**Line marking robot for sports grounds**

**Who and why**
- The buyer supplies ground-care machines to contractors and councils. Their crews string out and paint pitches by hand.
- The robot drives a stored pitch plan and sprays the lines by itself.

**Volume and cost**
- 150 robots a year
- Works cost up to €9,000 without the survey instrument; tooling paid back in three years

**Marking**
- Lines 75 to 150 mm wide, within 20 mm of plan
- Line centre within 200 mm of a fence; no wheel runs over wet paint
- 25 litres of water-based paint, up to 38 kg

**Driving**
- 3 km/h; 10 % grass slopes when full
- 90 mm ground clearance under the chassis, 60 mm under the marking head in transport
- One person can push it away with a dead battery

**Power**
- 48 V; 8 hours at 2 km/h, painting half the time, at a mean of 125 W or less
- Battery changed by hand, without tools

**Size and mass**
- Within 1,200 x 1,200 mm, and 950 mm high with the prism fitted, for a van
- Up to 90 kg without paint, for a two-person lift

**Must work with**
- A robotic total station beside the pitch, which tracks a 360 degree prism on a 5/8 inch, 11 thread stud
- Short breaks in that line of sight must not spoil a line

**Environment and abuse**
- Rain to IPX3, sun, paint mist, uneven turf
- A hand leaning on the marking head with 200 N
- A goal net dragging at the top of the prism's support with 100 N

**Safety**
- Touching a person or post trips a stop below 150 N, and the robot halts before anything hard reaches them
- Emergency stop within reach

**Design reasoning**

**What the pitch asks of the machine**

I plan with 79 kg of robot and 38 kg of paint, 117 kg or 1,148 N. On a 10 % slope the weight pulls back with 115 N. Soft turf takes about another 115 N. That is 230 N, or 22 N m at each of two 390 mm wheels.

The other load cases are the 200 N hand, the 100 N net and the casters. When the robot reverses, the casters swing forward to 500 mm behind the axle. The full canister, centred about 416 mm back, then puts 310 N on them. With the robot's own share I allow 650 N.

**Where the line runs**

A head in the middle would be shielded, but the shell alone reaches about 366 mm to each side, so the line could never come within 200 mm of a fence. I hang the head on the right, 502 mm from the middle. Its outermost screw is 152 mm beyond the line's centre. The inner edge of a 150 mm line lies 100 mm outside the tyre, and outside the reach of a caster that has swung out.

The head stays out in transport. Even with a caster swung out on the left, the robot is about 1,060 mm wide, so a folding arm isn't worth its hinge and play.

**Four wheels on uneven ground**

Two driven front wheels steer by their difference in speed, which needs no steering gear. Four wheels on a rigid frame would lift one drive wheel over a bump. A single rear caster cures that but gives little support beside a full canister. I use two casters on a beam that rocks on a 16 mm pin. It moves 5.5 degrees each way, or 49 mm between the casters, and then meets rubber buffers that steady the robot.

The beam is 30 x 30 x 3 mm steel tube. With all 650 N on one caster that has swung outward, 328 mm out, the moment at the pivot is 213 N m. The bored section has about 1.55 cm³, which gives 137 MPa against 235. Jolts and fatigue at the sleeve's weld are still to be calculated.

**Drives**

A 200 W servo motor of 0.64 N m and a 70:1 planetary reducer give 40 N m rated, against the 22 needed. At 3,000 rpm the wheel turns at 43 rpm, which is 3.1 km/h.

The wheel runs on its own 25 mm C45 shaft in two 6205 bearings, so its weight stays off the reducer. With 500 N at the tyre, 19.5 mm outside the outer bearing and with 40 mm between the two, that bearing carries 500 x 59.5 / 40 = 744 N. A 300 N push sideways at the ground adds 300 x 195 / 40 = 1,463 N, and a 6205 bears 7.8 kN at rest. The weakest key is the 6 mm one in the reducer. At 60 N m peak it sees 6,670 N on 35 mm², or 190 MPa; normalised C45 yields at 305.

A spring brake holds each motor. A switch behind the hatch releases both. With no power, the pack comes out and a hand reaches each brake's lever through the tray.

**Making the line's edges**

Two free-running stainless discs bound the spray. They slide on a square bar from 60 to 170 mm apart, and each trails on an arm that follows the turf from 11 mm below level to 25 mm above. The 80 degree fan is 1.68 times as wide as its height, so a nozzle height of 30 to 110 mm covers 50 to 185 mm.

A self-locking 150 N screw actuator lifts the head by 80 mm, on two 10 mm rods in acetal guides. The head rides on a 24 x 10 mm steel rail. The leaning hand acts 235 mm outside that rail and twists it with 47 N m. If one end took it all, the shear would be 77 MPa. Bending adds 47 MPa, and the two together make about 141 MPa.

**Paint and power**

The rotationally moulded canister leans back 5 degrees, so that paint collects under its cap. A diaphragm pump feeds a three-way valve on the head, which returns the paint to the canister between lines. Hoses of 8 x 6 mm run on the right and power cables mostly on the left.

The day's mean is 109 W: traction on firm turf 48, pump and valve 26, electronics 22, and brakes, coils and converter 13. Nine tenths of a 1,008 Wh pack lasts 8.3 hours. The pack slides in through the nose onto a blind-mate socket and is held by two thumb screws.

**Knowing where the nozzle is**

The prism stands on a moulded mast, about 215 mm from the nozzle in plan. At nearly 780 mm above ground, one degree of tilt moves it by 14 mm, so an inertial unit corrects for tilt. Two satellite antennas 596 mm apart give heading and bridge short breaks in sight. The net's 100 N acts 250 mm above the foot of the 58 mm pedestal stem, where it causes about 4 MPa.

**Processes for 150 a year**

The cost aim decides most of this. The frame is sawn S235 tube with laser-cut plates, welded. An aluminium frame would be lighter, but the mass limit doesn't call for it. The 930 mm shell is vacuum formed in 3 mm ASA and trimmed on a router, because an injection mould of that size would not pay back over 450 robots. Smaller ASA covers that need bosses and ribs are injection moulded. The mast ring and wheel caps are printed in PA12. Motors, reducers, pump, valve, battery and sensors are bought.

**Touching people and posts**

Hollow rubber edges at front and rear press a ribbon switch through small pips, which need 5 N each. A wall meets 20 pips at the front and 13 at the rear, so 100 N and 65 N plus the rubber's own resistance.

If the brakes reach the drives' peak of 60 N m, the wheels stop the robot with 615 N, or 5.3 m/s². With 30 ms of delay the robot stops in 4 mm from 0.10 m/s, but in about 90 mm from 3 km/h. Grass may hold only 300 N, of which the weight takes 115 down a 10 % slope, and then the two stops take 6 and 245 mm. I estimate that the edges fold 9 and 8 mm after they trip. A front edge that folds by 245 mm would add about 235 mm, and only 126 mm of length is free. I limit the robot to 0.10 m/s in reverse and within a metre of anything that the camera sees. From 0.15 m/s the stop could take 12 mm, more than either edge folds.

**Assembly and service**

The drives are built on the bench and bolted into the frame from outside. The rear beam, wheels, electronics, bumpers and spray head follow, then the cradle and battery. The shell comes down over the frame, held by eight screws, and its electrical parts share one plug that is reached through the hatch. The antennas, canister and belly plate go on last. The belly plate comes off for access from below.

**Check against the brief**

- Cost: not costed. Formed shell, welded tube, printed small parts and bought drives serve it; works cost and tooling payback must be priced before release.
- Size: met; 1,074 long, about 1,060 wide at worst, 829 mm high.
- Mass: 75 kg budgeted, 79 by my estimate; to be weighed.
- Paint: met. The canister's inside is 340 x 184 x 420 mm, 26.3 litres before its rounded edges. 25 litres stand about 400 mm high in it and leave 20 mm of headroom, of which the lean takes 15 at the rear; a canister 20 mm lower would be full to the brim.
- Line width and fence distance: met; 60 to 170 mm and 152 mm.
- Dry wheels: met beside the line being sprayed on a straight run. Tight curves and lines that cross depend on the planned route; to be tested.
- 20 mm accuracy and breaks in sight: to be tested.
- Prism stud: met; the mast's insert is 5/8 inch with 11 threads.
- Speed: met, 3.1 km/h. Slope: torque is sufficient; grip on wet grass is to be tested.
- Clearance: met; 105 mm under the belly screws, 69 mm under the raised discs.
- Eight hours: 8.3 by calculation on firm turf, at 109 of 125 W, to be tested. Both limits are missed on soft turf with a full canister: 115 N takes 64 W, not 48, even before losses. That needs a larger pack and easier-rolling tyres. Painting without a break at 3 km/h takes 160 W and gives under 6 hours.
- Battery change: met, by hand. Pushing with a dead battery: the brakes release; the effort is to be tested.
- IPX3, sun and paint mist: to be tested, once the heat under the shell is worked out.
- Hand load: the rail bears it, at about 141 MPa against 235; the head's welds and bolted joints are to be tested. Net load: low stress in the pedestal's stem; the screws, spigot and crossbar below it need their own sums, then a pull test.
- Trip on touch: missed at the spray head and its supports, at the outer parts of the shell and the left wheel and, in reverse, at the outer parts of the casters and both drive wheels, which no edge covers. It is missed too along the flanks in a turn, and at the edges' ends, 34 mm in front and 70 behind, which hold no switch. At the front edge about 115 N is expected, to be tested.
- Halt before hard contact: missed at 3 km/h. At 0.10 m/s the stop of 4 to 6 mm stays within the edges' estimated fold of 9 mm in front and 8 behind; to be tested. The 30 ms is assumed, and each 10 ms more adds 1 mm, so relay and brake times must be settled first.
- Emergency stop: reach isn't shown. The one button, on the left rear wing, is about 455 mm high, where ISO 13850 recommends 600 to 1,700, and 960 mm from the head's outer side. It must move higher, with a second on the right.

One more weak spot remains: the spray head has no break-away. Its rail needs one before release.

**Next steps**

Neither of these is in the model that follows, and both hold up its release.

1. Carry the tripping edges across the robot's full width, ahead of and behind the spray head, wheels and casters, and along its flanks. They must still trip below 150 N, and their mass comes out of the 11 kg left.
2. Fit a safety-rated outdoor distance sensor that watches the full width ahead and slows the robot to 0.10 m/s before it touches anyone. Its price has to be worked out against the €9,000, and its draw against the 4 W that eight hours leave: 907 Wh / 8 h = 113 W, less the day's 109.

design.py (build123d, millimetres) builds the pieces and their assembly, and ends with product, the parts list, where each made piece names the folder of its shop programs. Its other words: bodies: what moves as one, the first standing still; joins: how the copies of a body hold; joints: a tree, each at 0 in the pose drawn; stops: copies that meet at the end of a range; couples: gears, screws, belts and cables; rolls: how it runs on the floor; cables: drawn only; order: each copy with the way it comes from, and how far; show: about six seconds of the product at work; along: threaded on before the wire is fixed; beside: lies by the product; carries: the load of its use; yearly: how many are made in a year; spec: the ratings, loads, sizes and flows of such a product; drives: what moves each axis; tools: tool points with their payload. Part 1 of 6:

FILE: design.py
"""Line marking robot with two drive wheels, two casters and a lifting spray head. x runs to the rear, y to the robot's right."""
import functools
import math
from collections import namedtuple

from build123d import *


SIDES = (-1, 1)  # left, right
UP, DOWN, AHEAD, BACK = (0, 0, 1), (0, 0, -1), (-1, 0, 0), (1, 0, 0)
ON, UNDER = (Align.CENTER, Align.CENTER, Align.MIN), (Align.CENTER, Align.CENTER, Align.MAX)
PITCH = {3: 0.5, 4: 0.7, 5: 0.8, 6: 1, 8: 1.25, 10: 1.5, 12: 1.75, 16: 2}
CLEAR = {3: 3.4, 4: 4.5, 5: 5.5, 6: 6.6, 8: 9, 10: 11}
RivetNut = namedtuple("RivetNut", "hole head proud length thread neck")
RIVETS = {4: RivetNut(6, 6.9, 0.5, 10.5, 4.5, 4.7), 5: RivetNut(7, 7.9, 0.6, 12.5, 5.5, 5.6), 6: RivetNut(9, 9.9, 0.6, 14.5, 6.5, 7.2)}  # blind, reduced head, for the walls of tubes
CLINCH = {3: (4.2, 6.3, 1.5), 4: (5.4, 7.9, 2), 6: (8.7, 11, 4)}  # self-clinching nuts for sheet: hole, body, height
GROMMET_SIZES = {8: (5, 12), 12: (8, 16)}  # bore and flange, by the hole
G_QUARTER, G_QUARTER_PITCH = 13.16, 1.337  # G1/4, ISO 228
SURVEY_THREAD, SURVEY_PITCH = 15.875, 2.309  # 5/8 inch, 11 threads an inch

# ---- Shell
SHELL_WALL, SHELL_ROUND = 3, 9
NOSE, SHOULDER, PEAK, CREST = (-258, 183, 398), (-173, 332, 371), (172, 354, 435), (76, 174, 469)  # corners of the front wing
HIP, FLANK, FIN, SADDLE, TAIL = (528, 336, 409), (573, 305, 412), (586, 252, 422), (235, 135, 433), (634, 190, 398)  # corners of the rear wing
CHIN, SKIRT_LOW, HIP_LOW, FLANK_LOW = (-276, 178, 211), (172, 370, 140), (569, 345, 214), (607, 318, 214)
TAIL_LOW = (656, 0, 214)
HOOD_R, HOOD_TOP = 2250, (145, 434)
HOOD_BLEND, HOOD_BLEND_X = 13, ((-135, 210), (250, 596))  # between the hood and each inner face of a wing: widest reach, from and to
LIP_FOOT, LIP_CREST, LIP_TIP = (594, 235, 385), (618, 235, 399), (622, 0, 377)  # the hood's rear edge rises to a lip toward each wing
SKIRT_FRONT_Z, SKIRT_REAR_Z, SKIRT_ROUND = 210, 215, 16
SKIRT = [(-228, SKIRT_FRONT_Z), (-178, 308), (141, 300), (238, 141, 34), (567, SKIRT_REAR_Z)]  # lower edge, with the wheel arch; a third size is that corner's radius
SIDE_SCREWS = [(339, 181), (473, 212)]  # x, z
FRONT_SCREW_Y, FRONT_SCREW_Z = 148, 224
REAR_SCREW_Z = 232
SHELL_HOLE, SHELL_SLEEVE = 14, (12, 6.4, SHELL_WALL)  # each screw is tightened on a sleeve, and the plastic can grow in the sun
DOOR_W, DOOR_Z, DOOR_R = 260, (244, 350), 8  # the battery's way in
WELL_X, WELL_W, WELL_R = (236, 592), 210, 12  # a full canister bulges by 6 a side
HOSE_NOTCH_Y, HOSE_NOTCH_TOP = (108, 152), 296  # open below, so that the shell lifts off the hoses

# ---- Hatch
HATCH_T, HATCH_GAP, HATCH_HALF, HATCH_Z, HATCH_KNEE, HATCH_R = 2, 2.5, 176, (213, 367), (62, 248), 20
HATCH_SEAL_W, HATCH_SEAL_T = 5, 3.5  # soft EPDM foam, 3 kPa when squeezed to the gap: a third of what the hinges hold
HINGE_Y, HINGE_L, HINGE_Z, HINGE_OUT, HINGE_D, HINGE_OPEN = 127, 58, 375, 12, 13, 120
HINGE_FLUTES = ((8, 5.6), (11.5, 2))  # along the fixed leaf, from the barrel
HINGE_PITCH, HINGE_ROWS = 36, (9, -15)  # tapped holes of the fixed and the moving leaf, from the barrel

# ---- Antennas, prism, camera and buttons
ANTENNA_X, ANTENNA_Y, PAD_Z, PAD_D, PAD_HOLE = 200, 298, 449, 94, 46
SPIGOT_D, SPIGOT_NOSE, SPIGOT_SCREWS, LEAD_HOLE, PAD_GAP = 44, (17, 3), 14, 12, 0.5  # each pedestal slips over a spigot on the crossbar
SPIGOT_CONE, SPIGOT_SHOULDER, SPIGOT_TOP, PEDESTAL_SCREW_Z, PLUG_HOLE = (34, 33), 443, 490, 460, 20  # one screw from behind locks it there
TNC_THREAD, TNC_PITCH, TNC_SEAT = 11.11, 0.907, 3  # 7/16 inch 28 UNEF
FOOT_D, COLLAR_D, COLLAR_Z, STEM_D, STEM_Z, DISH_D, DISH_Z = 80, 70, 470, (58, 66), 548, 143, (576, 582)
MOULD_WALL, DRAFT = 3, math.tan(math.radians(1.5))
RADOME_TOP, ELEMENT_D, ELEMENT_Z = 610, 118, (572, 584)
MAST_FLANGE_D, MAST_FLANGE_Z, MAST_SKIRT_D, MAST_CONE, MAST_TOP, MAST_PCD = 178, (572, 579), 150, ((74, 616), (56, 720)), 728, 165
PRISM_INSERT = (20, SURVEY_THREAD, 18)
PRISM_D, PRISM_GUARD, PRISM_Z = 56, 68, (0, 12, 36, 66, 86, 101)  # base, guard, glass, neck, guard, top
DOME_X, DOME_D, DOME_Z, DOME_TOP = 29, 210, 576, 627
DOME_BOSS_Z = (556, 572)
CAMERA_FACE_X, CAMERA_HALF, CAMERA_CHIN, CAMERA_STEM, CAMERA_FOOT_X = -60, 57, 538, (58, 112), (19, 136)
FOOT_LIP, TOE_BLEND = (1.5, 2.5), 10  # along each side of the stand's foot: wide, high; between its stem and its toe
CAMERA_SCREWS, CAMERA_LEAD = [(x, y) for x in (70, 95) for y in (-36, 36)], (86, 0)
FLARE_TIP, SHUT_OFF = (106, 496), 4  # the pocket in the stand's flare ends bluntly, and its front leans by so many degrees where it opens into the stem
STEREO_SIZE, STEREO_Z, STEREO_SCREWS = (24, 96, 20), 548, 40
RADIO_SIZE, RADIO_X, RADIO_Z = (60, 60, 16), 40, 532
STOP_AT, POWER_AT, PUCK_AT = (382, -310), (336, -297), (268, -306)
STOP_HOLE, POWER_HOLE, POWER_BEZEL, PUCK_HOLE, PUCK_SIZE, PUCK_LID = 22.5, 19.5, 34, 12.5, (28, 16), 4

# ---- Frame of square tube
TUBE, TUBE_WALL, TUBE_R, TAIL_WALL = 30, 2, 4, 3
BOSS_HOLE, BOSS_D, BOSS_THREAD = 14, 13.8, 18  # welded through a tube wherever an M8 bolt clamps it
RAIL_X, RAIL_Y, RAIL_Z = (-235, 410), 180, 126
RAIL_TOP, RAIL_OUT = RAIL_Z + TUBE / 2, RAIL_Y + TUBE / 2
CROSS_X, CROSS_L = (65, 200, 395), 2 * RAIL_Y - TUBE
FRONT_TUBE_X, FRONT_TUBE_Y, FRONT_TUBE_Z = RAIL_X[0] + TUBE / 2, (-232, 395), RAIL_Z + TUBE
CORNER_T, CORNER_TOP = 3, 205
STUB_X, STUB_Y, STUB_BOLT_X = -280, (-170, 380), -268
OUTRIGGER_X, OUTRIGGER_END = 213, 405
TAIL_Y, TAIL_CAP = 88, (27, 2)
POST_TOP, POST_CAP, CROSSBAR_HALF, CROSSBAR_WALL, CROSSBAR_R, KEY_HOLE = 386, 6, 325, 4, 1, 11
CROSSBAR_Z = POST_TOP + POST_CAP + TUBE / 2
BELLY_T, BELLY_X, BELLY_SCREW_X = 2, (-200, 410), (-170, 0, 170, 340)
SHELF_T, SHELF_X, SHELF_FOOT_X, SHELF_Z = 3, (300, 492), 405, 250
TAB_T, TAB_W, FRONT_TAB_Z, TAB_SCREWS = 3, 30, 200, 7

# ---- Bumpers
BUMPER_X, BUMPER_Y, BUMPER_R, BUMPER_RETURN, BUMPER_Z, BUMPER_T = -304, (-243, 423), 28, -258, (139, 175), 4
BUMPER_NOTCH, BUMPER_BACK, BUMPER_BAY = (-194, 396), -205, (-240, 200)
EDGE_T, EDGE_WALL, EDGE_CROWN, BAND_T = 20, 2.5, 2.5, 3  # both edges are hollow; the crown meets an obstacle first and pushes the rib on to the switch
EDGE_RIB, RIB_GAP, RIB_PIP, PIP_PITCH = 3, 0.5, (6, 1), 30  # only pips on the rib touch the switch, with 5 N each, so that even a wall trips it under 150 N
EDGE_LIP, EDGE_BEAD, EDGE_OPENING, LIP_SQUEEZE = 2, (3, 2.5), 20, 0.3  # two lips turn inward, and a rail locks their beads against the steel
EDGE_RAIL_T, EDGE_RAIL_SIZE, EDGE_TROUGH, EDGE_RAIL_R = 1.5, (29, 4.5), 15, 0.4
STUD_PITCH, FRONT_STUDS, REAR_STUDS, STUD_L = 110, (-195, 6), (-165, 4), (12, 35)  # the first one's y, and how many; lengths at the front and the rear
EDGE_SPACER, EDGE_SPACER_HOLE = (8, 4.3, 20), 8.5  # through the rear bar's front wall, so that each nut clamps the rear wall alone
BUMPER_BOLT_Y, SPRAY_BOLT_Y = 335, 363
REAR_BAR_X, REAR_BAR_SIZE, REAR_BAR_HALF, REAR_EDGE_X, REAR_TAPER = 731, (20, 35), 262, 770, 70
REAR_HOLLOW_HALF, TAIL_END = 240, REAR_BAR_X + REAR_BAR_SIZE[0]  # the tail rails end under the bar, behind all that the edge can fold
RIBBON, RIBBON_HOLE = (3, 14), 6  # ribbon switch, thick and high, and the way for its lead

# ---- Drive wheels. Sizes along the axle count from the robot's middle.
AXLE_Z, TYRE_D, TREAD_D, TYRE_Y = 195, 390, 382, (213, 327)
LUGS, LUG_W, LUG_ROWS = 24, 9, ((0, 32, 0), (36, 78, 4), (82, 114, 0))  # from, to across the tread, degrees of stagger
RIM_D, RIM_T, RIM_Y, WEB_T, WEB_Y, WEB_WINDOWS = 362, 2.5, (215, 326), 5, 290, (6, 118, 72)
FACE_T, FACE_D, FACE_SKIRT_Y, FACE_HOLE = 2, 356, 303, 43
FACE_PROFILE = [(46, 311), (70, 318), (120, 324), (170, 327)]  # radius, y
POCKETS, POCKET_R, POCKET_W, POCKET_FLOOR, POCKET_BLEND = 6, (74, 116, 164), (44, 62), 309, 8
CAP_D, CAP_TOP, FACE_PCD = 86, 322, 58
DRIVE_PLATE_T, DRIVE_PLATE_HALF, DRIVE_PLATE_TOP, PILOT_D, PILOT_PLAY, HOUSING_PCD = 8, 72, 258, 90, 0.2, 110
HOUSING_FLANGE, HOUSING_D, HOUSING_Y = 130, 66, (RAIL_OUT, RAIL_OUT + DRIVE_PLATE_T, 213, 272)
DRIVE_BEARING, DRIVE_BEARING_Y, SEAL_Y, SEAL_BORE, SEAL_W = (25, 52, 15), (203, 243), 264, 35, 7  # 6205
SHAFT_Y, SHAFT_END_D, SHAFT_COLLAR = (166, 198, 302.5), 18, 31
SEAL_NOSE, SHAFT_RING, RING_POCKET = (32, 3), (25, 1.5), (27.4, 2)  # the seal runs on a sleeve between bearing and hub, and an O-ring closes that sleeve's bore
HUB_KEY, INPUT_KEY = (8, 7, 25, 4, 288), (6, 6, 20, 3.5, 181)  # DIN 6885 A: width, height, length, depth in the shaft, place
HUB_BOSS, HUB_FLANGE, HUB_PILOT, HUB_CUP, HUB_Y, WHEEL_PCD = 48, 120, 70, 46, (274, 280, WEB_Y, 303, 309), 100
HUB_WASHER = (35, 11, 8)  # an end disc: it carries the bolt's pull across the hub's bore and covers the keyway
MOTOR_SQUARE, MOTOR_PILOT, MOTOR_PCD, REDUCER_SQUARE, REDUCER_PCD, RATIO, MOTOR_KEY = 60, 50, 70, 66, 75, 70, 5
REDUCER_Y, MOTOR_Y, BRAKE_Y, ENCODER_Y = (123, 135, 187, RAIL_OUT), (57, 116), 28, 8
LEVER_Y, LEVER_RING, LEVER_ARM, LEVER_RISE, LEVER_SWING, LEVER_TAB = (48, 53), (26, 30), (44, 10), 65, 30, 20  # with the pack out, a hand pulls each brake's lever forward through the tray's window

# ---- Rear beam and casters
BEAM_X, BEAM_Z, BEAM_SWING, SWIVEL_Y = 570, 186, 5.5, 258  # it meets a buffer at that swing
SLEEVE_D, SLEEVE_L, PIVOT_D, PIVOT_PLATE_T, PIVOT_PLATE_TOP = 25, 36, 16, 6, 206
PIVOT_SHIM, PIVOT_PLAY, BUSH_FLANGE_T = (22, PIVOT_D, 1.5), 0.1, 1  # DIN 988: one at each end, picked from 1 to 2 thick to suit the gap as it is welded
PIVOT_GAP = SLEEVE_L + 2 * (BUSH_FLANGE_T + PIVOT_PLAY + PIVOT_SHIM[2])
PIVOT_NECK, PIVOT_HEAD_GAP = (12, 4.5), 2  # the nut draws the pin's shoulder against the front plate alone; the head stands clear of the rear one
BUFFER_SIZE, BUFFER_STUD = (30, 20), 16
SWIVEL_D, SWIVEL_Z, SWIVEL_BEARING, SWIVEL_BEARING_Z = 56, (168, 226), (20, 47, 14), (174, 208)  # 6204
STEM_SHOULDER, STEM_TOP = 27, 244
CASTER_D, CASTER_HUB_D, CASTER_W, TRAIL, CASTER_BEARING = 150, 126, 76, 70, (12, 32, 10)  # 6201
CASTER_BLOCKS, CASTER_TREAD, CASTER_ROWS = 26, 2, 14
FORK_T, FORK_INSIDE, FORK_Z, FORK_CROWN = 4, 82, 161, (-42, 23)
FORK_LEG, FORK_HOLES = [(19, 75, 30), (43, 57, 30), (97, 59, 8), (97, 77, 8)], [(-20, 137), (26, 137)]  # x from the swivel, z, and a corner's radius

HEAD_Y, HEAD_LIFT = 502, 80
SPRAY_RAIL_T, SPRAY_RAIL_W, SPRAY_RAIL_Y = 10, 24, 385
HOSE_D, LEAD_D = 8, 4  # tube 8 x 6, and the leads of valve and lift
RAIL_LINES = {"return": (384, 189, HOSE_D), "feed": (392.5, 189, HOSE_D), "lift": (384, 195.2, LEAD_D), "valve": (392.5, 195.2, LEAD_D)}  # y, z and size on the rail
OUTRIGGER_LINES = {"return": (232, 128, HOSE_D), "feed": (232, 119.5, HOSE_D), "lift": (238.2, 128, LEAD_D), "valve": (238.2, 119.5, LEAD_D)}  # x, z and size behind the outrigger, which shields them from the tyre
TIE_X, TIE_Y, TIE_W, TIE_T, TIE_HEAD = (45, 100, 155), (260, 335), 4.8, 1.3, (5.6, 8, 7.9)
SPRAY_BAND_X, SPRAY_BAND_HALF, SPRAY_BAND_T, SPRAY_BAND_R = (-165, 0), 128, 5, 15
DECK_Z, DECK_T, DECK_INSET, DECK_TONGUE = 205, 3, 3.5, (22, 24)
COVER_X, COVER_SIZE, COVER_TOP, COVER_WALL = -113, (90, 55), 332, 2
ACTUATOR_X, ACTUATOR_PIN_Z, ACTUATOR_BODY, ACTUATOR_LEAD = -92, 318, (34, 20), (-100, -19)  # body and lead
DECK_HOLE, DECK_SLOT = 8, 5  # the actuator's lead goes up through the slot with it, and then gets a slit grommet
ROD_X, ROD_D, ROD_TOP, CLIP_Z = (-137, 0), 10, (324, 337), 331
GUIDE_D, GUIDE_FLANGE, GUIDE_SCREWS = 18, (38, 5), 14.5
CARRIAGE_T, CARRIAGE_TOP, CARRIAGE_X, CARRIAGE_HALF, CARRIAGE_LIP = 3, 180, (-151, 25), 62, 158
OVERRUN = 2  # from the actuator's limit switch to the split pin's landing
BAR, BAR_X, BAR_Z, SLIDE_HOLE = 12, 34, 145, 12.2  # square bars
ARM_SECTION, SLIDER_X, FLOAT_X, ARM_REACH, ARM_ENDS = (20, 25), (16, 90), 62, 70, (11, 12)  # each disc trails on an arm and rides the turf
ARM_DROOP, STOP_RADIUS, STOP_EYE, STOP_PIN = 10, 19, 16, (6, 20, 9)  # the arm hangs on a pin in a wide hole: size, length, stand-out
FLOAT_SCREW = (10, 25, 13, 16, 7)  # ISO 7379 M8: shoulder, its length, thread, head, its height
DISC_D, DISC_T, DISC_STANDOFF, DISC_JOURNAL, ARM_GAP = 128, 2, 40, 10, 1.25
NOZZLE_X = FLOAT_X + ARM_REACH
LINE_WIDTHS, LINE_WIDTH = (60, 170), 100  # as set
NOZZLE_HEIGHTS, NOZZLE_HEIGHT = (30, 110), 60  # over the ground with the head lowered
BAR_HALF = LINE_WIDTHS[1] / 2 + DISC_T + DISC_STANDOFF + ARM_SECTION[0]
CHEEK_HALF = LINE_WIDTHS[0] / 2 + DISC_T + DISC_STANDOFF
HEIGHT_POST_X, HOLDER_X = BAR_X + BAR, (28, NOZZLE_X + 16)
HEIGHT_POST_Z = (BAR_Z - BAR / 2, BAR_Z + BAR / 2 + NOZZLE_HEIGHTS[1] - NOZZLE_HEIGHTS[0] + ARM_SECTION[0])
HOLDER_Z = BAR_Z + BAR / 2 + NOZZLE_HEIGHT - NOZZLE_HEIGHTS[0]
NOZZLE_L = HOLDER_Z - HEAD_LIFT - NOZZLE_HEIGHT
NOZZLE_NUT = (19, 5)  # the fan is aimed across the line, then this nut locks and seals it
VALVE_SIZE, VALVE_Y, VALVE_Z, VALVE_SCREWS = (32, 64, 28), -8, 140, (-28, 12)

# ---- Canister and paint circuit
CAN_SIZE, CAN_WALL, CAN_R, CAN_BLEND, CAN_CHAMFER, CAN_BASE, CAN_LEAN = (348, 192, 428), 4, 11, 7.5, 22, (399, 0, 240), 5
NECK_X, NECK_H, LID_D, LID_MOUTH = 117, 30, 86, 6
LID_RING, LID_WELL, LID_BAND = (80, 5), (54, 1.5), (84, 25, 10)  # the ring on its top, and the well in that: size, height; the band round it: size, from, height
NECK_D, NECK_CORE, NECK_PITCH, NECK_CREST, NECK_FLANKS, NECK_START, NECK_PLAY = 61, 57, 6, 1.6, 40, 9, 0.3  # DIN 61 canister thread
HANDLE_X, HANDLE_W, HANDLE_H, HANDLE_EYE, HANDLE_ROOT = (-100, 70), 32, 42, (-44, 30, 22), 10
VENT_X, VENT_D, VENT_H, GRIP_Z, GRIP_R, GRIP_OUT = -136, 30, 20, 295, 16, 32
PORT_Y, HOSE_BORE, LINK_L = 15, 6, 62
BREATHER_X, BREATHER_THREAD = 17, 12  # lets air in as the paint goes out, and out as the sun warms it
ELBOW_HEIGHT, ELBOW_REACH = 22, 30
CRADLE_T, CRADLE_WALL, CRADLE_PLAY, CRADLE_DRAIN, CHEEK_SCREW_X = 2, 110, 4, (160, 40, 12), (440, 510)
PUMP_AT, STRAINER_AT, STRAINER_PORT, BRACKET_T, BRACKET_W = (400, 296), (692, 140, 300), 19, 3, 32  # the strainer hangs outside, behind the shell

# ---- Battery and electrics
TRAY_T, TRAY_Z, TRAY_HALF, TRAY_SCREW_Y, RUNNER_SIZE, RUNNER_Y, RUNNER_SCREWS, RUNNER_SINK = 2, 245, 121.5, 85, (220, 20, 4), 95, 90, 9.2
BATTERY_X, BATTERY_W, BATTERY_H, BATTERY_SCREW, SOCKET_Z = (-209, 23), 240, 96, (-221, 45), 290
BATTERY_LIP_T, BATTERY_SCREW_L, BATTERY_NOSE = 6, 20, 10
SOCKET_SCREWS, SOCKET_SIZE, SOCKET_POCKET, SOCKET_FUNNEL = 30, (24, 42, 28), (19, 28, 14), (4, 7)  # the funnel is 4 wider a side than the pocket; the guides leave the pack 1.5
EAR_X, EAR_Y, RELEASE_AT, SHELL_PLUG_AT = -150, -170, (-208, -142), (-174, -150)  # an ear of the tray, which a hand reaches through the hatch
RELEASE_HOLE, SHELL_PLUG_HOLE, SHELL_PLUG_L = 12.5, 24.5, 56
Case = namedtuple("Case", "x half z height lid_screw_x gland_z")
BOX_T, BOX_FLANGE, BOX_SEAL_T, POWER_PLATE_T = 2, 16, 1.5, 2
DAMPER_SIZE, DAMPER_X, DAMPER_Y = (15, 15), (69, 196), 112
MOUNT_Z = RAIL_TOP + RIVETS[4].proud
BOX = Case((55, 210), 135, MOUNT_Z + DAMPER_SIZE[1], 56, (80, 160), 34)
POWER_BOX = Case((222, 322), 112, MOUNT_Z + POWER_PLATE_T, 70, (242, 302), 42)
BOX_Z, BOX_MID, POWER_TOP, POWER_MID = BOX.z, sum(BOX.x) / 2, POWER_BOX.z, sum(POWER_BOX.x) / 2
GLAND_D, GLAND_PITCH, GLAND_THREAD, GLAND_L, GLAND_BORE, GLAND_NUT = 25, 1.5, 10, 22, 19, (32, 6)  # M25; split, so that it closes round leads that have their plugs on
Gland = namedtuple("Gland", "case x side leads")  # each lead's place in the insert, along x and z, and its size
GLANDS = {"left front": Gland(BOX, 105, -1, {"front bumper": (-3.1, -5.4, 3), "left brake": (-6.2, 0, 3), "release": (3.1, -5.4, 3), "stop": (0, 0, 4), "camera": (-3.1, 5.4, 4), "radio": (3.1, 5.4, 4), "modem": (6.2, 0, 3)}),
          "left rear": Gland(BOX, 152, -1, {"supply": (-4, 4, 5), "drives": (-4, -4, 4), "contactor": (4, 4, 4), "rear bumper": (4, -4, 3)}),
          "right front": Gland(BOX, 105, 1, {"right brake": (-4, 4, 3), "inertial unit": (-4, -4, 3), "left antenna": (4, 4, 3), "right antenna": (4, -4, 3)}),
          "right rear": Gland(BOX, 152, 1, {"pump": (-5, 3, 4), "valve": (0, -5, LEAD_D), "lift": (5, 3, LEAD_D)}),
          "battery": Gland(POWER_BOX, 248, -1, {"battery": (-4, 0, 8), "button": (4, 4, 3), "coils": (4, -4, 4)}),
          "drive": Gland(POWER_BOX, 296, -1, {"left drive": (2, 4.2, 7), "right drive": (2, -4.2, 7), "converter": (-5.5, 0, 5)})}
SHELL_LEADS = {"stop": (5, 3, 4), "button": (5, -3, 3), "modem": (0, -6, 3), "camera": (-5, 3, 4), "radio": (0, 6, 4)}  # in the shell's plug: x, y and size
BOARD_T, STANDOFF_H = 1.6, 10
CONTROL_SIZE, CONTROL_Y, POWER_SIZE, POWER_BOARD_Y, BOARD_INSET = (104, 110), -58, (84, 128), -28, 4.5
COMPUTER_SIZE, COMPUTER_Y, RECEIVER_SIZE, RECEIVER_Y = (104, 64, 32), 42, (76, 40, 18), 102
POWER_PLATE_X, POWER_PLATE_HALF, POWER_PLATE_SCREW_Y, POWER_BOX_SCREW_Y = (188, 408), 92, 60, -70
CONTACTOR_AT, CONTACTOR_SIZE, CONVERTER_AT, CONVERTER_SIZE = (POWER_MID, 72), (42, 56), (358, 0), (60, 90, 30)
CONTROL_PLUGS = {"rear bumper": (-38.5, -46), "contactor": (-28, -46), "drives": (-14.5, -46), "stop": (1.5, -46), "release": (15.5, -46), "left brake": (27, -46), "front bumper": (37.5, -46),
                 "supply": (36, -28), "right brake": (-35, 46), "computer": (-20, 46), "lift": (2, 46), "valve": (19, 46), "pump": (34, 46)}  # from the board's middle
MAIN_FUSE = (-22, 40)  # its holder has a peg
POWER_PLUGS = {"battery": (-28, 18), "to contactor": (-8, 54), "from contactor": (10, 54), "left drive": (26, 28), "right drive": (26, 0), "converter": (6, -26), "button": (-20, -29), "coils": (-20, -43), "coil": (34, -32)}
DRIVER_SIZE, DRIVER_X, DRIVER_Y, IMU_SIZE = (120, 58, 34), 398, (-238, -304), (22, 40, 12)
EAR = 6  # from a unit's case to its fixing screws

# ---- Total station and tripod, which stand beside the robot
TRIPOD_AT, TRIPOD_TURN, TRIPOD_HEAD, TRIPOD_HINGE = (250, 1055, 818), 60, (164, 36), (62, -20)
TRIPOD_FEET, TRIPOD_LEG = (230, 540, 325), (85, 570, 650)  # spread of each foot; socket, upper and lower leg
STATION_TURN, STATION_SIZE, STATION_Z, TELESCOPE_Z, TELESCOPE_TILT = -46, (214, 124), (0, 14, 46, 72, 112, 346), 296, -14


# ---------------------------------------------------------------- Planes, places and features
def at(point, way=UP, x=None):
    """The place of a piece whose z points along a direction."""
    return Plane(point, x_dir=x or ((1, 0, 0) if abs(way[0]) < 0.5 else (0, 1, 0)), z_dir=way).location


def ring_of(count, pcd, start=0):
    return [(pcd / 2 * math.cos(a), pcd / 2 * math.sin(a)) for a in (math.radians(start + 360 * k / count) for k in range(count))]


def corners(size, inset):
    return [(i * (size[0] / 2 - inset), j * (size[1] / 2 - inset)) for i in SIDES for j in SIDES]


def facet(a, b, c, inside=(150, 0, 300)):
    """The plane through three corners, facing away from a point inside."""
    a, normal = Vector(a), (Vector(b) - Vector(a)).cross(Vector(c) - Vector(a)).normalized()
    return Plane(a, z_dir=-normal if (Vector(inside) - a).dot(normal) > 0 else normal)


def other_side(plane):
    return Plane((plane.origin.X, -plane.origin.Y, plane.origin.Z), z_dir=(plane.z_dir.X, -plane.z_dir.Y, plane.z_dir.Z))


def meet(plane, x=None, y=None, z=None):
    """The point of a plane that has the two coordinates given."""
    point = [x, y, z]
    free = point.index(None)
    point[free] = 0
    point[free] = (plane.origin - Vector(point)).dot(plane.z_dir) / tuple(plane.z_dir)[free]
    return Vector(point)


def seat(plane, **where):
    """A plane on a facet with its origin at a given place, its x level or along the robot."""
    along = Vector(1, 0, 0) if abs(plane.z_dir.X) < 0.5 else Vector(0, 0, 1).cross(plane.z_dir)
    return Plane(meet(plane, **where), x_dir=along - plane.z_dir * along.dot(plane.z_dir), z_dir=plane.z_dir)


def trimmed(solid, planes, inset=0):
    for plane in planes:
        solid = solid.split(plane.offset(-inset), Keep.BOTTOM)
    return solid


def outline(points, radius=0):
    """A closed outline; a third number rounds that corner, radius all others."""
    with BuildSketch() as flat:
        with BuildLine():
            Polyline(*[p[:2] for p in points], close=True)
        make_face()
        for point in points:
            if r := point[2] if len(point) > 2 else radius:
                fillet(flat.vertices().sort_by_distance((*point[:2], 0))[0], r)
    face = flat.sketch.face()
    return face if face.normal_at().Z > 0 else -face


def section(points):
    """Half a section of (radius, z), to revolve about z."""
    return Plane.XZ * outline(points)


def flange(plane, a, b, thickness, angle, length=0, radius=None):
    """Bends sheet that lies on a plane along its edge a-b, which has the sheet on its right; + folds up. Gives the bend, with a plain flange of that length, and the flange's plane."""
    a, b, up, radius = plane.from_local_coords(a), plane.from_local_coords(b), plane.z_dir, radius or thickness
    along = (b - a).normalized()
    hinge = Axis(a + up * (thickness + radius), along) if angle > 0 else Axis(a - up * radius, -along)
    bend = Solid.revolve(Face(Wire.make_polygon([a, b, b + up * thickness, a + up * thickness])), abs(angle), hinge)
    beyond = Plane(hinge.position + (a - hinge.position).rotate(Axis((0, 0, 0), hinge.direction), abs(angle)), x_dir=along, z_dir=up.rotate(Axis((0, 0, 0), hinge.direction), abs(angle)))
    return (bend.fuse(Solid.make_box((b - a).length, length, thickness, beyond)) if length else bend), beyond


def setback(thickness, angle, radius=None):
    """From the outer corner of a bend to where its radius begins."""
    return (thickness + (radius or thickness)) * math.tan(math.radians(abs(angle)) / 2)


# A hole drilled in a jig. pitch: it is tapped; blind: its depth is that of the thread, and the core hole runs on.
Bore = namedtuple("Bore", "at along d depth pitch blind", defaults=(0, False))


def tapped(point, along, d, depth, blind=False):
    return Bore(tuple(point), tuple(along), d, depth, PITCH[d], blind)


def clinch_hole(point, along, d, thickness):
    """For a self-clinching nut on the sheet's far face."""
    return Bore(tuple(point), tuple(along), CLINCH[d][0], thickness)


def drilled(bores):
    """What those holes take away."""
    cutters = []
    for bore in bores:
        start = Plane(Vector(bore.at) - Vector(bore.along) * 0.5, z_dir=bore.along)
        cutters.append(Solid.make_cylinder(bore.d / 2, bore.depth + (0.5 if bore.blind else 1), start))
        if bore.blind and bore.pitch:
            cutters.append(Solid.make_cylinder((bore.d - bore.pitch) / 2, bore.depth + 0.5 + 4 * bore.pitch, start))
    return cutters


FRONT_FACE, REAR_FACE = facet(NOSE, (NOSE[0], 0, NOSE[2]), CHIN), facet(TAIL, (TAIL[0], 0, TAIL[2]), TAIL_LOW)
CHEEK_FACE, FRONT_SIDE, REAR_SIDE = facet(NOSE, SHOULDER, CHIN), facet(SHOULDER, PEAK, SKIRT_LOW), facet(PEAK, HIP, SKIRT_LOW)
SIDE_FACES = [CHEEK_FACE, FRONT_SIDE, REAR_SIDE, facet(HIP, FLANK, HIP_LOW), facet(FLANK, TAIL, FLANK_LOW)]
FRONT_WING, REAR_WING = facet(NOSE, SHOULDER, PEAK), facet(CREST, PEAK, HIP)
INNER_FACES = [facet(NOSE, CREST, SADDLE, inside=(76, 300, 300)), facet(CREST, SADDLE, FIN)]
LIP_FACES = [facet(LIP_FOOT, LIP_CREST, (LIP_FOOT[0] + 10, 0, LIP_FOOT[2]), inside=(700, 0, 300)), facet(LIP_CREST, LIP_TIP, (TAIL[0], 0, LIP_TIP[2] - 1))]
STOP_SEAT, POWER_SEAT, PUCK_SEAT = (seat(other_side(REAR_WING), x=x, y=y) for x, y in (STOP_AT, POWER_AT, PUCK_AT))
SIDE_SEATS = [seat(face, x=x, z=z) for face in (other_side(REAR_SIDE), REAR_SIDE) for x, z in SIDE_SCREWS]
FRONT_SEATS = [seat(FRONT_FACE, y=side * FRONT_SCREW_Y, z=FRONT_SCREW_Z) for side in SIDES]
REAR_SEATS = [seat(REAR_FACE, y=side * TAIL_Y, z=REAR_SCREW_Z) for side in SIDES]
SHELL_SEATS = FRONT_SEATS + SIDE_SEATS + REAR_SEATS
HATCH_PLANE = seat(FRONT_FACE, y=0, z=HINGE_Z)  # x to the robot's left, y up the nose, z out of it
HINGE_HOLES = [[(side * HINGE_Y + k * HINGE_PITCH / 2, row) for side in SIDES for k in SIDES] for row in HINGE_ROWS]
HINGE_SEATS = [HATCH_PLANE.shift_origin(HATCH_PLANE.from_local_coords(hole)) for hole in HINGE_HOLES[0]]


def hood(x, below=0):
    """The place on the arched hood at x, or so far under its surface."""
    lean = math.asin((x - HOOD_TOP[0]) / HOOD_R)
    out = Vector(math.sin(lean), 0, math.cos(lean))
    return Plane(Vector(HOOD_TOP[0], 0, HOOD_TOP[1] - HOOD_R) + out * (HOOD_R - below), x_dir=(out.Z, 0, -out.X), z_dir=out)


def hood_arch(radius):
    return Solid.make_cylinder(radius, 1200, Plane((HOOD_TOP[0], -600, HOOD_TOP[1] - HOOD_R), x_dir=(0, 0, -1), z_dir=(0, 1, 0)))


CAMERA_SEATS = [hood(x).shift_origin(hood(x).origin + Vector(0, y, 0)) for x, y in CAMERA_SCREWS]


# ---------------------------------------------------------------- Shell and hatch
def hood_blend(face, start, end, inset):
    """Fills the crease between the hood and an inner face of the right wing, and runs out toward both ends."""
    wall, level, sections = face.offset(-inset), Vector(0, -1, 0), []
    for k in range(9):
        x = start + (end - start) * k / 8
        z = HOOD_TOP[1] - HOOD_R + math.sqrt((HOOD_R - inset) ** 2 - (x - HOOD_TOP[0]) ** 2)
        foot = meet(wall, x=x, z=z)
        rise = (meet(wall, x=x, z=z + 1) - foot).normalized()
        reach, sunk = 0.2 + (HOOD_BLEND + inset / 2) * math.sin(math.pi * k / 8), -(rise + level).normalized()
        low, high = (foot + way * reach + sunk * 0.1 for way in (level, rise))
        sections.append(Wire([Edge.make_tangent_arc(low, -level, high), *Wire.make_polygon([high, foot + sunk * 2, low], close=False).edges()]))
    return Solid.make_loft(sections)


@functools.cache
def shell_body(inset=0):
    """The faceted body with rounded edges: an arched hood between two wings, and a level pad under each antenna."""
    outer = SIDE_FACES + [FRONT_WING, REAR_WING]
    hull = trimmed(Solid.make_box(1400, 1200, 600, Plane((-500, -600, 80))), [FRONT_FACE, REAR_FACE, *outer, *map(other_side, outer)], SHELL_ROUND)
    wings = [trimmed(hull, faces, SHELL_ROUND) for right in (INNER_FACES, LIP_FACES) for faces in (right, map(other_side, right))]
    core = (hull & hood_arch(HOOD_R - SHELL_ROUND)).fuse(*wings).clean()
    blends = [hood_blend(face, *reach, inset) for face, reach in zip(INNER_FACES, HOOD_BLEND_X)]
    with BuildPart() as pad:
        Cone(PAD_D / 2 - inset + 1.5, PAD_D / 2 - inset, 24 - inset, align=UNDER)
        fillet(pad.edges().sort_by(Axis.Z)[-1], 6 - inset)
    with BuildPart() as body:
        add(core.solid().offset_3d([], SHELL_ROUND - inset, kind=Kind.ARC))
        add(blends + [blend.mirror(Plane.XZ) for blend in blends])
        with Locations(*[(ANTENNA_X, side * ANTENNA_Y, PAD_Z - PAD_GAP - inset) for side in SIDES]):
            add(pad.part)
        flanks = [face for face in body.faces(Select.LAST) if face.geom_type == GeomType.CONE]
        fillet([edge for face in flanks for edge in face.edges() if edge.geom_type not in (GeomType.LINE, GeomType.CIRCLE)], 5 + inset)
    return body.part


def below_skirt():
    """All that lies under the shell's lower edge, as seen from the side."""
    return outline([(-340, 0, 0), (-340, SKIRT_FRONT_Z, 0), *SKIRT, (720, SKIRT_REAR_Z, 0), (720, 0, 0)], SKIRT_ROUND)


def hose_notch():
    (near, far), low = HOSE_NOTCH_Y, SKIRT_REAR_Z - 20
    return outline([(near, low), (far, low), (far, HOSE_NOTCH_TOP, DOOR_R), (near, HOSE_NOTCH_TOP, DOOR_R)])


def through_shell(plane, d):
    return Bore(tuple(plane.origin), tuple(-plane.z_dir), d, SHELL_WALL)


SHELL_BORES = [
    *[through_shell(plane, SHELL_HOLE) for plane in SHELL_SEATS],
    *[through_shell(plane, CLEAR[4]) for plane in HINGE_SEATS],
    *[through_shell(plane, CLEAR[5]) for plane in CAMERA_SEATS], through_shell(hood(CAMERA_LEAD[0]), 20),
    through_shell(STOP_SEAT, STOP_HOLE), through_shell(POWER_SEAT, POWER_HOLE), through_shell(PUCK_SEAT, PUCK_HOLE)]


def make_shell():
    with BuildPart() as shell:
        add(shell_body())
        add(shell_body(SHELL_WALL), mode=Mode.SUBTRACT)
        extrude(Plane.XZ * below_skirt(), amount=500, both=True, mode=Mode.SUBTRACT)
        with BuildSketch(Plane.YZ.offset(-320)):
            with Locations((0, sum(DOOR_Z) / 2)):
                RectangleRounded(DOOR_W, DOOR_Z[1] - DOOR_Z[0], DOOR_R)
        extrude(amount=100, mode=Mode.SUBTRACT)
        extrude(Plane.YZ.offset(TAIL[0]) * hose_notch(), amount=50, mode=Mode.SUBTRACT)
        with BuildSketch(Plane.XY.offset(370)):
            with Locations((sum(WELL_X) / 2, 0)):
                RectangleRounded(WELL_X[1] - WELL_X[0], WELL_W, WELL_R)
            with Locations(*[(ANTENNA_X, side * ANTENNA_Y) for side in SIDES]):
                Circle(PAD_HOLE / 2)
        extrude(amount=100, mode=Mode.SUBTRACT)
        add(drilled(SHELL_BORES), mode=Mode.SUBTRACT)
    return shell.part


def make_hatch():
    low, top, knee = (z - HINGE_Z for z in (*HATCH_Z, HATCH_KNEE[1] - 7))
    half = [(HATCH_KNEE[0], low, 60), (HATCH_HALF, knee + 7, HATCH_R), (HATCH_HALF, top, HATCH_R)]
    with BuildPart() as hatch:
        extrude(outline(half + [(-x, y, r) for x, y, r in reversed(half)]), amount=HATCH_T)
        with Locations(*HINGE_HOLES[1]):
            Hole(CLEAR[4] / 2)
    return hatch.part


def make_hatch_seal():
    with BuildPart() as seal:
        with BuildSketch():
            RectangleRounded(DOOR_W + 2 * HATCH_SEAL_W + 1, DOOR_Z[1] - DOOR_Z[0] + 2 * HATCH_SEAL_W + 1, DOOR_R + HATCH_SEAL_W)
            offset(amount=-HATCH_SEAL_W, mode=Mode.SUBTRACT)
        extrude(amount=-HATCH_SEAL_T)
    return seal.part


def make_hinge_base():
    """The fixed half of a torque hinge, its barrel along x at the origin. The moving leaf lands on its nose."""
    r, turn = HINGE_D / 2, math.radians(HINGE_OPEN)
    nose = [(-t * math.cos(turn), t * math.sin(turn)) for t in (r + 3, 0)]
    with BuildPart() as base:
        extrude(Plane.YZ * outline([(12, -HINGE_OUT), (14, 1 - HINGE_OUT), (14, -1, 4), *nose, (2, -HINGE_OUT)]), amount=HINGE_L / 2 - 3, both=True)
        Cylinder(r, HINGE_L, rotation=(0, 90, 0))
        Cylinder(r + 0.2, HINGE_L - 16, rotation=(0, 90, 0), mode=Mode.SUBTRACT)
        Cylinder(2.5, HINGE_L + 2, rotation=(0, 90, 0))
        with Locations(*[(0, y, z) for y, z in HINGE_FLUTES]):
            Cylinder(1, HINGE_L - 6, rotation=(0, 90, 0), mode=Mode.SUBTRACT)
        add(drilled([tapped((k * HINGE_PITCH / 2, HINGE_ROWS[0], -HINGE_OUT), UP, 4, 6.5) for k in SIDES]), mode=Mode.SUBTRACT)
    return base.part


def make_hinge_leaf():
    under = HATCH_GAP + HATCH_T - HINGE_OUT
    with BuildPart() as leaf:
        extrude(Plane.YZ * outline([(-HINGE_D / 2 - 1, under), (-HINGE_D / 2 - 1, 0), (-32, 0, 4), (-32, under)]), amount=HINGE_L / 2 - 4, both=True)
        extrude(Plane.YZ * outline([(0, -5), (0, 0), (-10, 0), (-10, -5)]), amount=HINGE_L / 2 - 8.2, both=True)
        Cylinder(HINGE_D / 2, HINGE_L - 16.4, rotation=(0, 90, 0))
        Cylinder(2.53, HINGE_L, rotation=(0, 90, 0), mode=Mode.SUBTRACT)
        add(drilled([tapped((k * HINGE_PITCH / 2, HINGE_ROWS[1], under), UP, 4, 6.2) for k in SIDES]), mode=Mode.SUBTRACT)
    return leaf.part


# ---------------------------------------------------------------- Antennas, prism and camera; heights are the robot's
SPIGOT_Z = CROSSBAR_Z + TUBE / 2
RADOME_LIP, LIP_H, RIM_SLOPE = DISH_D / 2 - MOULD_WALL / 2, 3, 0.1


def rib(profile, root_z, tip_z, thick=2):
    """A rib in the XZ plane that thins from its root to its tip."""
    thin = thick / 2 - abs(tip_z - root_z) * DRAFT / 2
    with BuildPart() as part:
        extrude(section(profile), amount=thick, both=True)
        extrude(Plane.YZ * outline([(-thick / 2, root_z), (thick / 2, root_z), (thin, tip_z), (-thin, tip_z)]), amount=200, both=True, mode=Mode.INTERSECT)
    return part.part


SPIGOT_FOOT = [(SPIGOT_NOSE[0] / 2 - 0.6, SPIGOT_Z - SPIGOT_NOSE[1]), (SPIGOT_NOSE[0] / 2 - 0.1, SPIGOT_Z - SPIGOT_NOSE[1] + 0.5), (SPIGOT_NOSE[0] / 2 - 0.1, SPIGOT_Z), (SPIGOT_D / 2 - 0.5, SPIGOT_Z), (SPIGOT_D / 2, SPIGOT_Z + 0.5)]
SPIGOT_POST = [(SPIGOT_CONE[1] / 2 - 1, SPIGOT_TOP), (SPIGOT_CONE[1] / 2, SPIGOT_TOP - 1), (SPIGOT_CONE[0] / 2, SPIGOT_SHOULDER), (SPIGOT_D / 2, SPIGOT_SHOULDER)]
SPIGOT_BORE, SPIGOT_THREAD = 11, Bore((0, 0, SPIGOT_TOP), DOWN, 12, 12, 1, True)  # for the lead and its socket
SPIGOT_BORES = [*[tapped((0, k * SPIGOT_SCREWS, SPIGOT_Z), UP, 6, 14, True) for k in SIDES], tapped((SPIGOT_CONE[0] / 2, 0, PEDESTAL_SCREW_Z), AHEAD, 5, (SPIGOT_CONE[0] - SPIGOT_BORE) / 2 + 0.5)]


def make_antenna_spigot():
    """Its nose centres it in the crossbar."""
    with BuildPart() as spigot:
        revolve(section([(SPIGOT_BORE / 2, SPIGOT_FOOT[0][1]), *SPIGOT_FOOT, *SPIGOT_POST[::-1], (SPIGOT_BORE / 2, SPIGOT_TOP)]), Axis.Z)
        add(drilled([SPIGOT_THREAD, *SPIGOT_BORES]), mode=Mode.SUBTRACT)
    return spigot.part


def make_antenna_socket():
    with BuildPart() as socket:
        add(make_panel_nut(6, 16, TNC_SEAT))
        Cylinder(SPIGOT_THREAD.d / 2, 8, align=UNDER)
        Cylinder(TNC_THREAD / 2, TNC_SEAT + 10, align=ON)
    return socket.part


TNC_PLUG_L = 28


def make_antenna_plug():
    with BuildPart() as plug:
        revolve(section([(TNC_THREAD / 2, 0), (7.5, 0), (7.5, 14, 1), (3.5, 16), (3, TNC_PLUG_L), (0, TNC_PLUG_L), (0, 8), (TNC_THREAD / 2, 8)]), Axis.Z)
    return plug.part


THIMBLE_R, THIMBLE_ROOF, THIMBLE_PAD = [d / 2 + 0.1 for d in SPIGOT_CONE], SPIGOT_TOP + 1, SPIGOT_CONE[0] / 2 + 4.5  # the pedestal's seat on its spigot
PEDESTAL_BORES = [Bore((0, 0, SPIGOT_SHOULDER), UP, PLUG_HOLE, THIMBLE_ROOF - SPIGOT_SHOULDER + MOULD_WALL), Bore((COLLAR_D / 2, 0, PEDESTAL_SCREW_Z), AHEAD, 10, MOULD_WALL + 1), Bore((THIMBLE_PAD, 0, PEDESTAL_SCREW_Z), AHEAD, CLEAR[5], 5)]

def pedestal_room():
    r, w, (low, high), thimble = DISH_D / 2, MOULD_WALL, (d / 2 - MOULD_WALL for d in STEM_D), THIMBLE_R[1] + MOULD_WALL
    with BuildPart() as room:
        revolve(section([(0, THIMBLE_ROOF + w), (thimble - 0.2, THIMBLE_ROOF + w, 2), (thimble + 0.4, COLLAR_Z, 1), (low, COLLAR_Z, 1.5), (high, STEM_Z + 1.5, 27), (r - 8.5, DISH_Z[0] - 6, 3), (r - 6.5, DISH_Z[1] - LIP_H),
                         (RADOME_LIP + 0.05, DISH_Z[1] - LIP_H), (RADOME_LIP + 0.15, DISH_Z[1]), (0, DISH_Z[1])]), Axis.Z)
        add(rib([(20, 495), (32.5, 495), (59.5, 525, 37), (60.5, DISH_Z[0]), (20, DISH_Z[0])], DISH_Z[0], 495, 5))
    return room.part


def pedestal_moulding():
    r, w, (low, high), collar, seat_r = DISH_D / 2, MOULD_WALL, (d / 2 for d in STEM_D), COLLAR_D / 2, ELEMENT_D / 2 + 0.3
    mouth, roof = THIMBLE_R
    outside = [(0, THIMBLE_ROOF), (roof, THIMBLE_ROOF), (mouth, SPIGOT_SHOULDER + 0.5), (mouth + 0.5, SPIGOT_SHOULDER), (mouth + w - 0.4, SPIGOT_SHOULDER), (mouth + w, COLLAR_Z - w, 1), (collar - w - 0.4, COLLAR_Z - w, 1),
               (collar - w, PAD_Z), (FOOT_D / 2, PAD_Z), (FOOT_D / 2, PAD_Z + 3.5, 2), (collar, PAD_Z + 4.5),
               (collar, COLLAR_Z, 3), (low, COLLAR_Z + 0.3), (high, STEM_Z, 24), (r - 6, DISH_Z[0] - 8, 6), (r - 4, DISH_Z[0] - 4 * RIM_SLOPE), (r, DISH_Z[0]), (r, DISH_Z[1]), (0, DISH_Z[1])]
    with BuildPart() as pedestal:
        revolve(section(outside), Axis.Z)
        extrude(section([(20, 492), (34, 492), (63, 524, 40), (63, 570), (20, 570)]), amount=5, both=True, taper=2)  # hollow rib under the dish
        add(pedestal_room(), mode=Mode.SUBTRACT)
        with PolarLocations(0, 6, 30):  # seats of the element
            add(rib([(52, 562), (52.3, ELEMENT_Z[0]), (seat_r, ELEMENT_Z[0]), (seat_r + 0.2, DISH_Z[1] - LIP_H), (r - 5.5, DISH_Z[1] - LIP_H), (r - 7.5, 569.5)], 562, DISH_Z[1]))
        add(rib([(mouth + 0.5, COLLAR_Z - 1), (THIMBLE_PAD, COLLAR_Z - 1), (THIMBLE_PAD, PAD_Z + 5), (mouth + 0.5, PAD_Z + 5)], COLLAR_Z, PAD_Z + 5, 10))  # a flat for the screw's head
    return pedestal.part


def make_pedestal():
    with BuildPart() as pedestal:
        add(pedestal_moulding())
        add(drilled(PEDESTAL_BORES), mode=Mode.SUBTRACT)
    return pedestal.part


def crown_section(radius, base, wall_top, top, edge):
    """Half a shallow dome on a wall with draft."""
    shoulder = (radius - (wall_top - base) * DRAFT, wall_top)
    with BuildSketch() as half:
        with BuildLine():
            Polyline((0, top), (0, base), (radius, base), shoulder)
            TangentArc((0, top), shoulder, tangent=(1, 0))
        make_face()
        fillet(half.vertices().sort_by_distance((*shoulder, 0))[0], edge)
    return half.sketch.face()


def crown(*sizes):
    return Solid.revolve(Plane.XZ * crown_section(*sizes), 360, Axis.Z)


def radome_body():
    return crown(DISH_D / 2, DISH_Z[1], DISH_Z[1] + 7, RADOME_TOP, 8)


def make_radome():
    r, rim, w = DISH_D / 2, DISH_Z[1], MOULD_WALL
    with BuildPart() as radome:
        add(radome_body())
        with Locations((0, 0, rim)):
            Cone(RADOME_LIP - 0.15, RADOME_LIP - 0.05, LIP_H - 0.3, align=UNDER)
        add(crown(r - w, rim - LIP_H, rim + 5.5, RADOME_TOP - w, 5), mode=Mode.SUBTRACT)
        with PolarLocations(0, 3):  # ribs that hold the element down
            add(rib([(ELEMENT_D / 2 - 6, ELEMENT_Z[1]), (r - 2, ELEMENT_Z[1]), (r - 4, rim + 6.5), (ELEMENT_D / 2 - 6.5, rim + 15)], rim + 15, rim))
    return radome.part


def make_antenna_element():
    with BuildPart() as element:
        revolve(section([(0, ELEMENT_Z[0] - 12), (4, ELEMENT_Z[0] - 12), (4, ELEMENT_Z[0]), (ELEMENT_D / 2, ELEMENT_Z[0]), (ELEMENT_D / 2, ELEMENT_Z[1]), (36, ELEMENT_Z[1]), (36, ELEMENT_Z[1] + 8, 2), (0, ELEMENT_Z[1] + 8)]), Axis.Z)
    return element.part


MAST_RING_Z = MAST_FLANGE_Z[0] - 4


def make_mast_ring():
    r, dish = MAST_FLANGE_D / 2, DISH_D / 2
    with BuildPart() as ring:
        revolve(section([(dish - 3.5, MAST_RING_Z), (r, MAST_RING_Z, 2), (r, MAST_FLANGE_Z[0]), (dish, MAST_FLANGE_Z[0]), (dish, DISH_Z[0]), (dish - 3.5, DISH_Z[0] - 3.5 * RIM_SLOPE)]), Axis.Z)
        with Locations(*[(x, y, MAST_FLANGE_Z[0]) for x, y in ring_of(6, MAST_PCD, 8)]):
            Hole(1.6)
    return ring.part


MAST_BORES = [Bore((0, 0, MAST_TOP), DOWN, PRISM_INSERT[0], PRISM_INSERT[2] + 2)]


def mast_profile():
    (wide, low), (narrow, high), r, skirt = *MAST_CONE, MAST_FLANGE_D / 2, MAST_SKIRT_D / 2
    return [(r, MAST_FLANGE_Z[0]), (r - 0.2, MAST_FLANGE_Z[1], 2), (skirt, MAST_FLANGE_Z[1], 1), (skirt - 0.5, 597, 8), (wide / 2, low - 3, 6), (narrow / 2, high + 4, 5), (12, MAST_TOP), (0, MAST_TOP)]


def make_prism_mast():
    (wide, low), (narrow, high), w = *MAST_CONE, MOULD_WALL
    r, skirt, boss = MAST_FLANGE_D / 2 - w, MAST_SKIRT_D / 2 - w, MAST_TOP - MAST_BORES[0].depth
    inside = [(0, boss), (14, boss), (14.4, MAST_TOP - w - 0.5, 1), (narrow / 2 - w, high + 1.5, 2), (wide / 2 - w, low - 5, 8), (skirt - 0.4, 595, 5), (skirt, MAST_FLANGE_Z[1] - w, 1), (r - 0.2, MAST_FLANGE_Z[1] - w), (r, MAST_FLANGE_Z[0])]
    with BuildPart() as mast:
        revolve(section(mast_profile() + inside), Axis.Z)
        with PolarLocations(0, 6):  # ribs that seat on the radome
            add(rib([(54.3, 596), (65.7, 590), (66, 598.5), (54, 603.5)], 604, 590))
        add(radome_body(), mode=Mode.SUBTRACT)
        with Locations(*[(x, y, MAST_FLANGE_Z[0]) for x, y in ring_of(6, MAST_PCD, 8)]):
            Cone(3.8, 4, 5, align=ON)
            Cylinder(1.15, 8, align=ON, mode=Mode.SUBTRACT)
        add(drilled(MAST_BORES), mode=Mode.SUBTRACT)
    return mast.part


def make_prism_base():
    with BuildPart() as base:
        Cylinder(SURVEY_THREAD / 2, 16, align=UNDER)
        Cylinder(16, PRISM_Z[1], align=ON)
        with BuildSketch(Plane.XY.offset(PRISM_Z[1])) as guard:
            RegularPolygon(PRISM_GUARD / 2 + 2, 6, rotation=32)
            fillet(guard.vertices(), 6)
        extrude(amount=4)
        with Locations((0, 0, PRISM_Z[1])):
            Cylinder(PRISM_D / 2, PRISM_Z[2] - PRISM_Z[1], align=ON)
        chamfer(base.edges().sort_by(Axis.Z)[-1], 2)
    return base.part


def make_prism_glass():
    """Six corner cubes, three up and three down."""
    low, high = ([Vector(x, y, z) for x, y in ring_of(3, PRISM_D - 6, turn)] for z, turn in ((PRISM_Z[2], 10), (PRISM_Z[3], 70)))
    faces = [facet(a[k], a[(k + 1) % 3], b[(k + j) % 3], inside=(0, 0, PRISM_Z[2] + 15)) for a, b, j in ((low, high, 0), (high, low, 1)) for k in range(3)]
    with BuildPart() as glass:
        add(trimmed(Solid.make_box(80, 80, PRISM_Z[3] - PRISM_Z[2], Plane((-40, -40, PRISM_Z[2]))), [face.offset(5) for face in faces]))
        Cylinder(PRISM_D / 2 - 4, 200, mode=Mode.INTERSECT)
    return glass.part


def make_prism_cap():
    with BuildPart() as cap:
        revolve(section([(0, PRISM_Z[3]), (PRISM_D / 2 - 2, PRISM_Z[3]), (PRISM_D / 2 - 1, PRISM_Z[4]), (PRISM_D / 2, PRISM_Z[4]), (PRISM_D / 2, PRISM_Z[5], 3), (0, PRISM_Z[5])]), Axis.Z)
        with BuildSketch(Plane.XY.offset(PRISM_Z[4])) as guard:
            RegularPolygon(PRISM_GUARD / 2 + 2, 6, rotation=32)
            fillet(guard.vertices(), 6)
        extrude(amount=-4)
    return cap.part


DOME_SCREWS = [(DOME_X, k * (DOME_D / 2 - 13)) for k in SIDES]
STEREO_X = CAMERA_FACE_X + MOULD_WALL
STEREO_SEATS, RADIO_SCREWS = [(STEREO_X + STEREO_SIZE[0] / 2, k * STEREO_SCREWS) for k in SIDES], [(RADIO_X, k * (RADIO_SIZE[1] / 2 + EAR)) for k in SIDES]
STAND_BORES = [Bore(tuple(plane.origin), tuple(plane.z_dir), 6, 13) for plane in CAMERA_SEATS]
STAND_LOW, STAND_FLOOR, STAND_R, STAND_TAPER = HOOD_TOP[1] - 6, HOOD_TOP[1] + 1.8, DOME_D / 2 - 2, 0.7


def stand_room():
    """The stand's hollow, which opens upward: stem, nose and dish."""
    (front, back), r, w = CAMERA_STEM, STAND_R - MOULD_WALL, MOULD_WALL - 0.5
    with BuildPart() as room:
        with BuildSketch(Plane.XY.offset(DOME_Z)):
            with Locations(((CAMERA_FACE_X + back) / 2, 0)):
                RectangleRounded(back - CAMERA_FACE_X - 2 * w, 2 * (CAMERA_HALF - w), 6)
        extrude(amount=STAND_FLOOR - DOME_Z, taper=STAND_TAPER)
        extrude(section([(-80, CAMERA_CHIN + 7), (front + w, 517, 6), (front + w + 0.9, STAND_LOW), (-80, STAND_LOW)]), amount=60, both=True, mode=Mode.SUBTRACT)
        with Locations((DOME_X, 0)):
            add(Solid.revolve(section([(0, 548), (r - 28, 551), (r - 0.3, DOME_Z - 10.3), (r, DOME_Z), (0, DOME_Z)]), 360, Axis.Z).split(Plane((STEREO_X - DOME_X + 0.2, 0, 551), z_dir=(1, 0, DRAFT)), Keep.TOP))
            add(Solid.make_cone(r - 0.15, r, 5, Plane.XY.offset(DOME_Z - 5)))
    return room.part


def stand_pocket():
    """Cores out, from below, the flare behind the stem, where it is 3.5 thick at its top, and the blend of the toe."""
    stem, back, heel, (front, top) = CAMERA_STEM[0], CAMERA_STEM[1] - MOULD_WALL, CAMERA_FOOT_X[1] - MOULD_WALL, FLARE_TIP
    lean = (top - STAND_LOW) * math.tan(math.radians(SHUT_OFF))
    with BuildPart() as pocket:
        extrude(section([(front - lean, STAND_LOW), (front, top), (front, 515), (back - 0.4, 515), (back, 491, 63), (heel - 0.3, 438.5), (heel, STAND_LOW)]), amount=60, both=True)
        extrude(section([(stem - 8.3, STAND_LOW), (stem - 8, STAND_FLOOR - 3), (stem + 0.2, STAND_FLOOR + 2.5, 0.6), (stem + 0.6, STAND_LOW)]), amount=60, both=True)
        extrude(Plane.YZ * outline([(k * (CAMERA_HALF - y), z) for k, y, z in ((-1, 2.7, STAND_LOW), (1, 2.7, STAND_LOW), (1, 3.7, top), (-1, 3.7, top))]), amount=200, both=True, mode=Mode.INTERSECT)
    return pocket.part


def stand_lip():
    (toe, heel), (wide, high) = CAMERA_FOOT_X, FOOT_LIP
    with BuildPart() as lip:
        with BuildSketch(Plane.XY.offset(STAND_LOW)):
            for k in SIDES:
                add(outline([(toe + 15, k * (CAMERA_HALF - 1)), (heel - 1, k * (CAMERA_HALF - 1)), (heel - 1.2, k * (CAMERA_HALF + wide), 1), (toe + 20, k * (CAMERA_HALF + wide))]))
        extrude(amount=12)
        add(hood_arch(HOOD_R + high), mode=Mode.INTERSECT)
    return lip.part
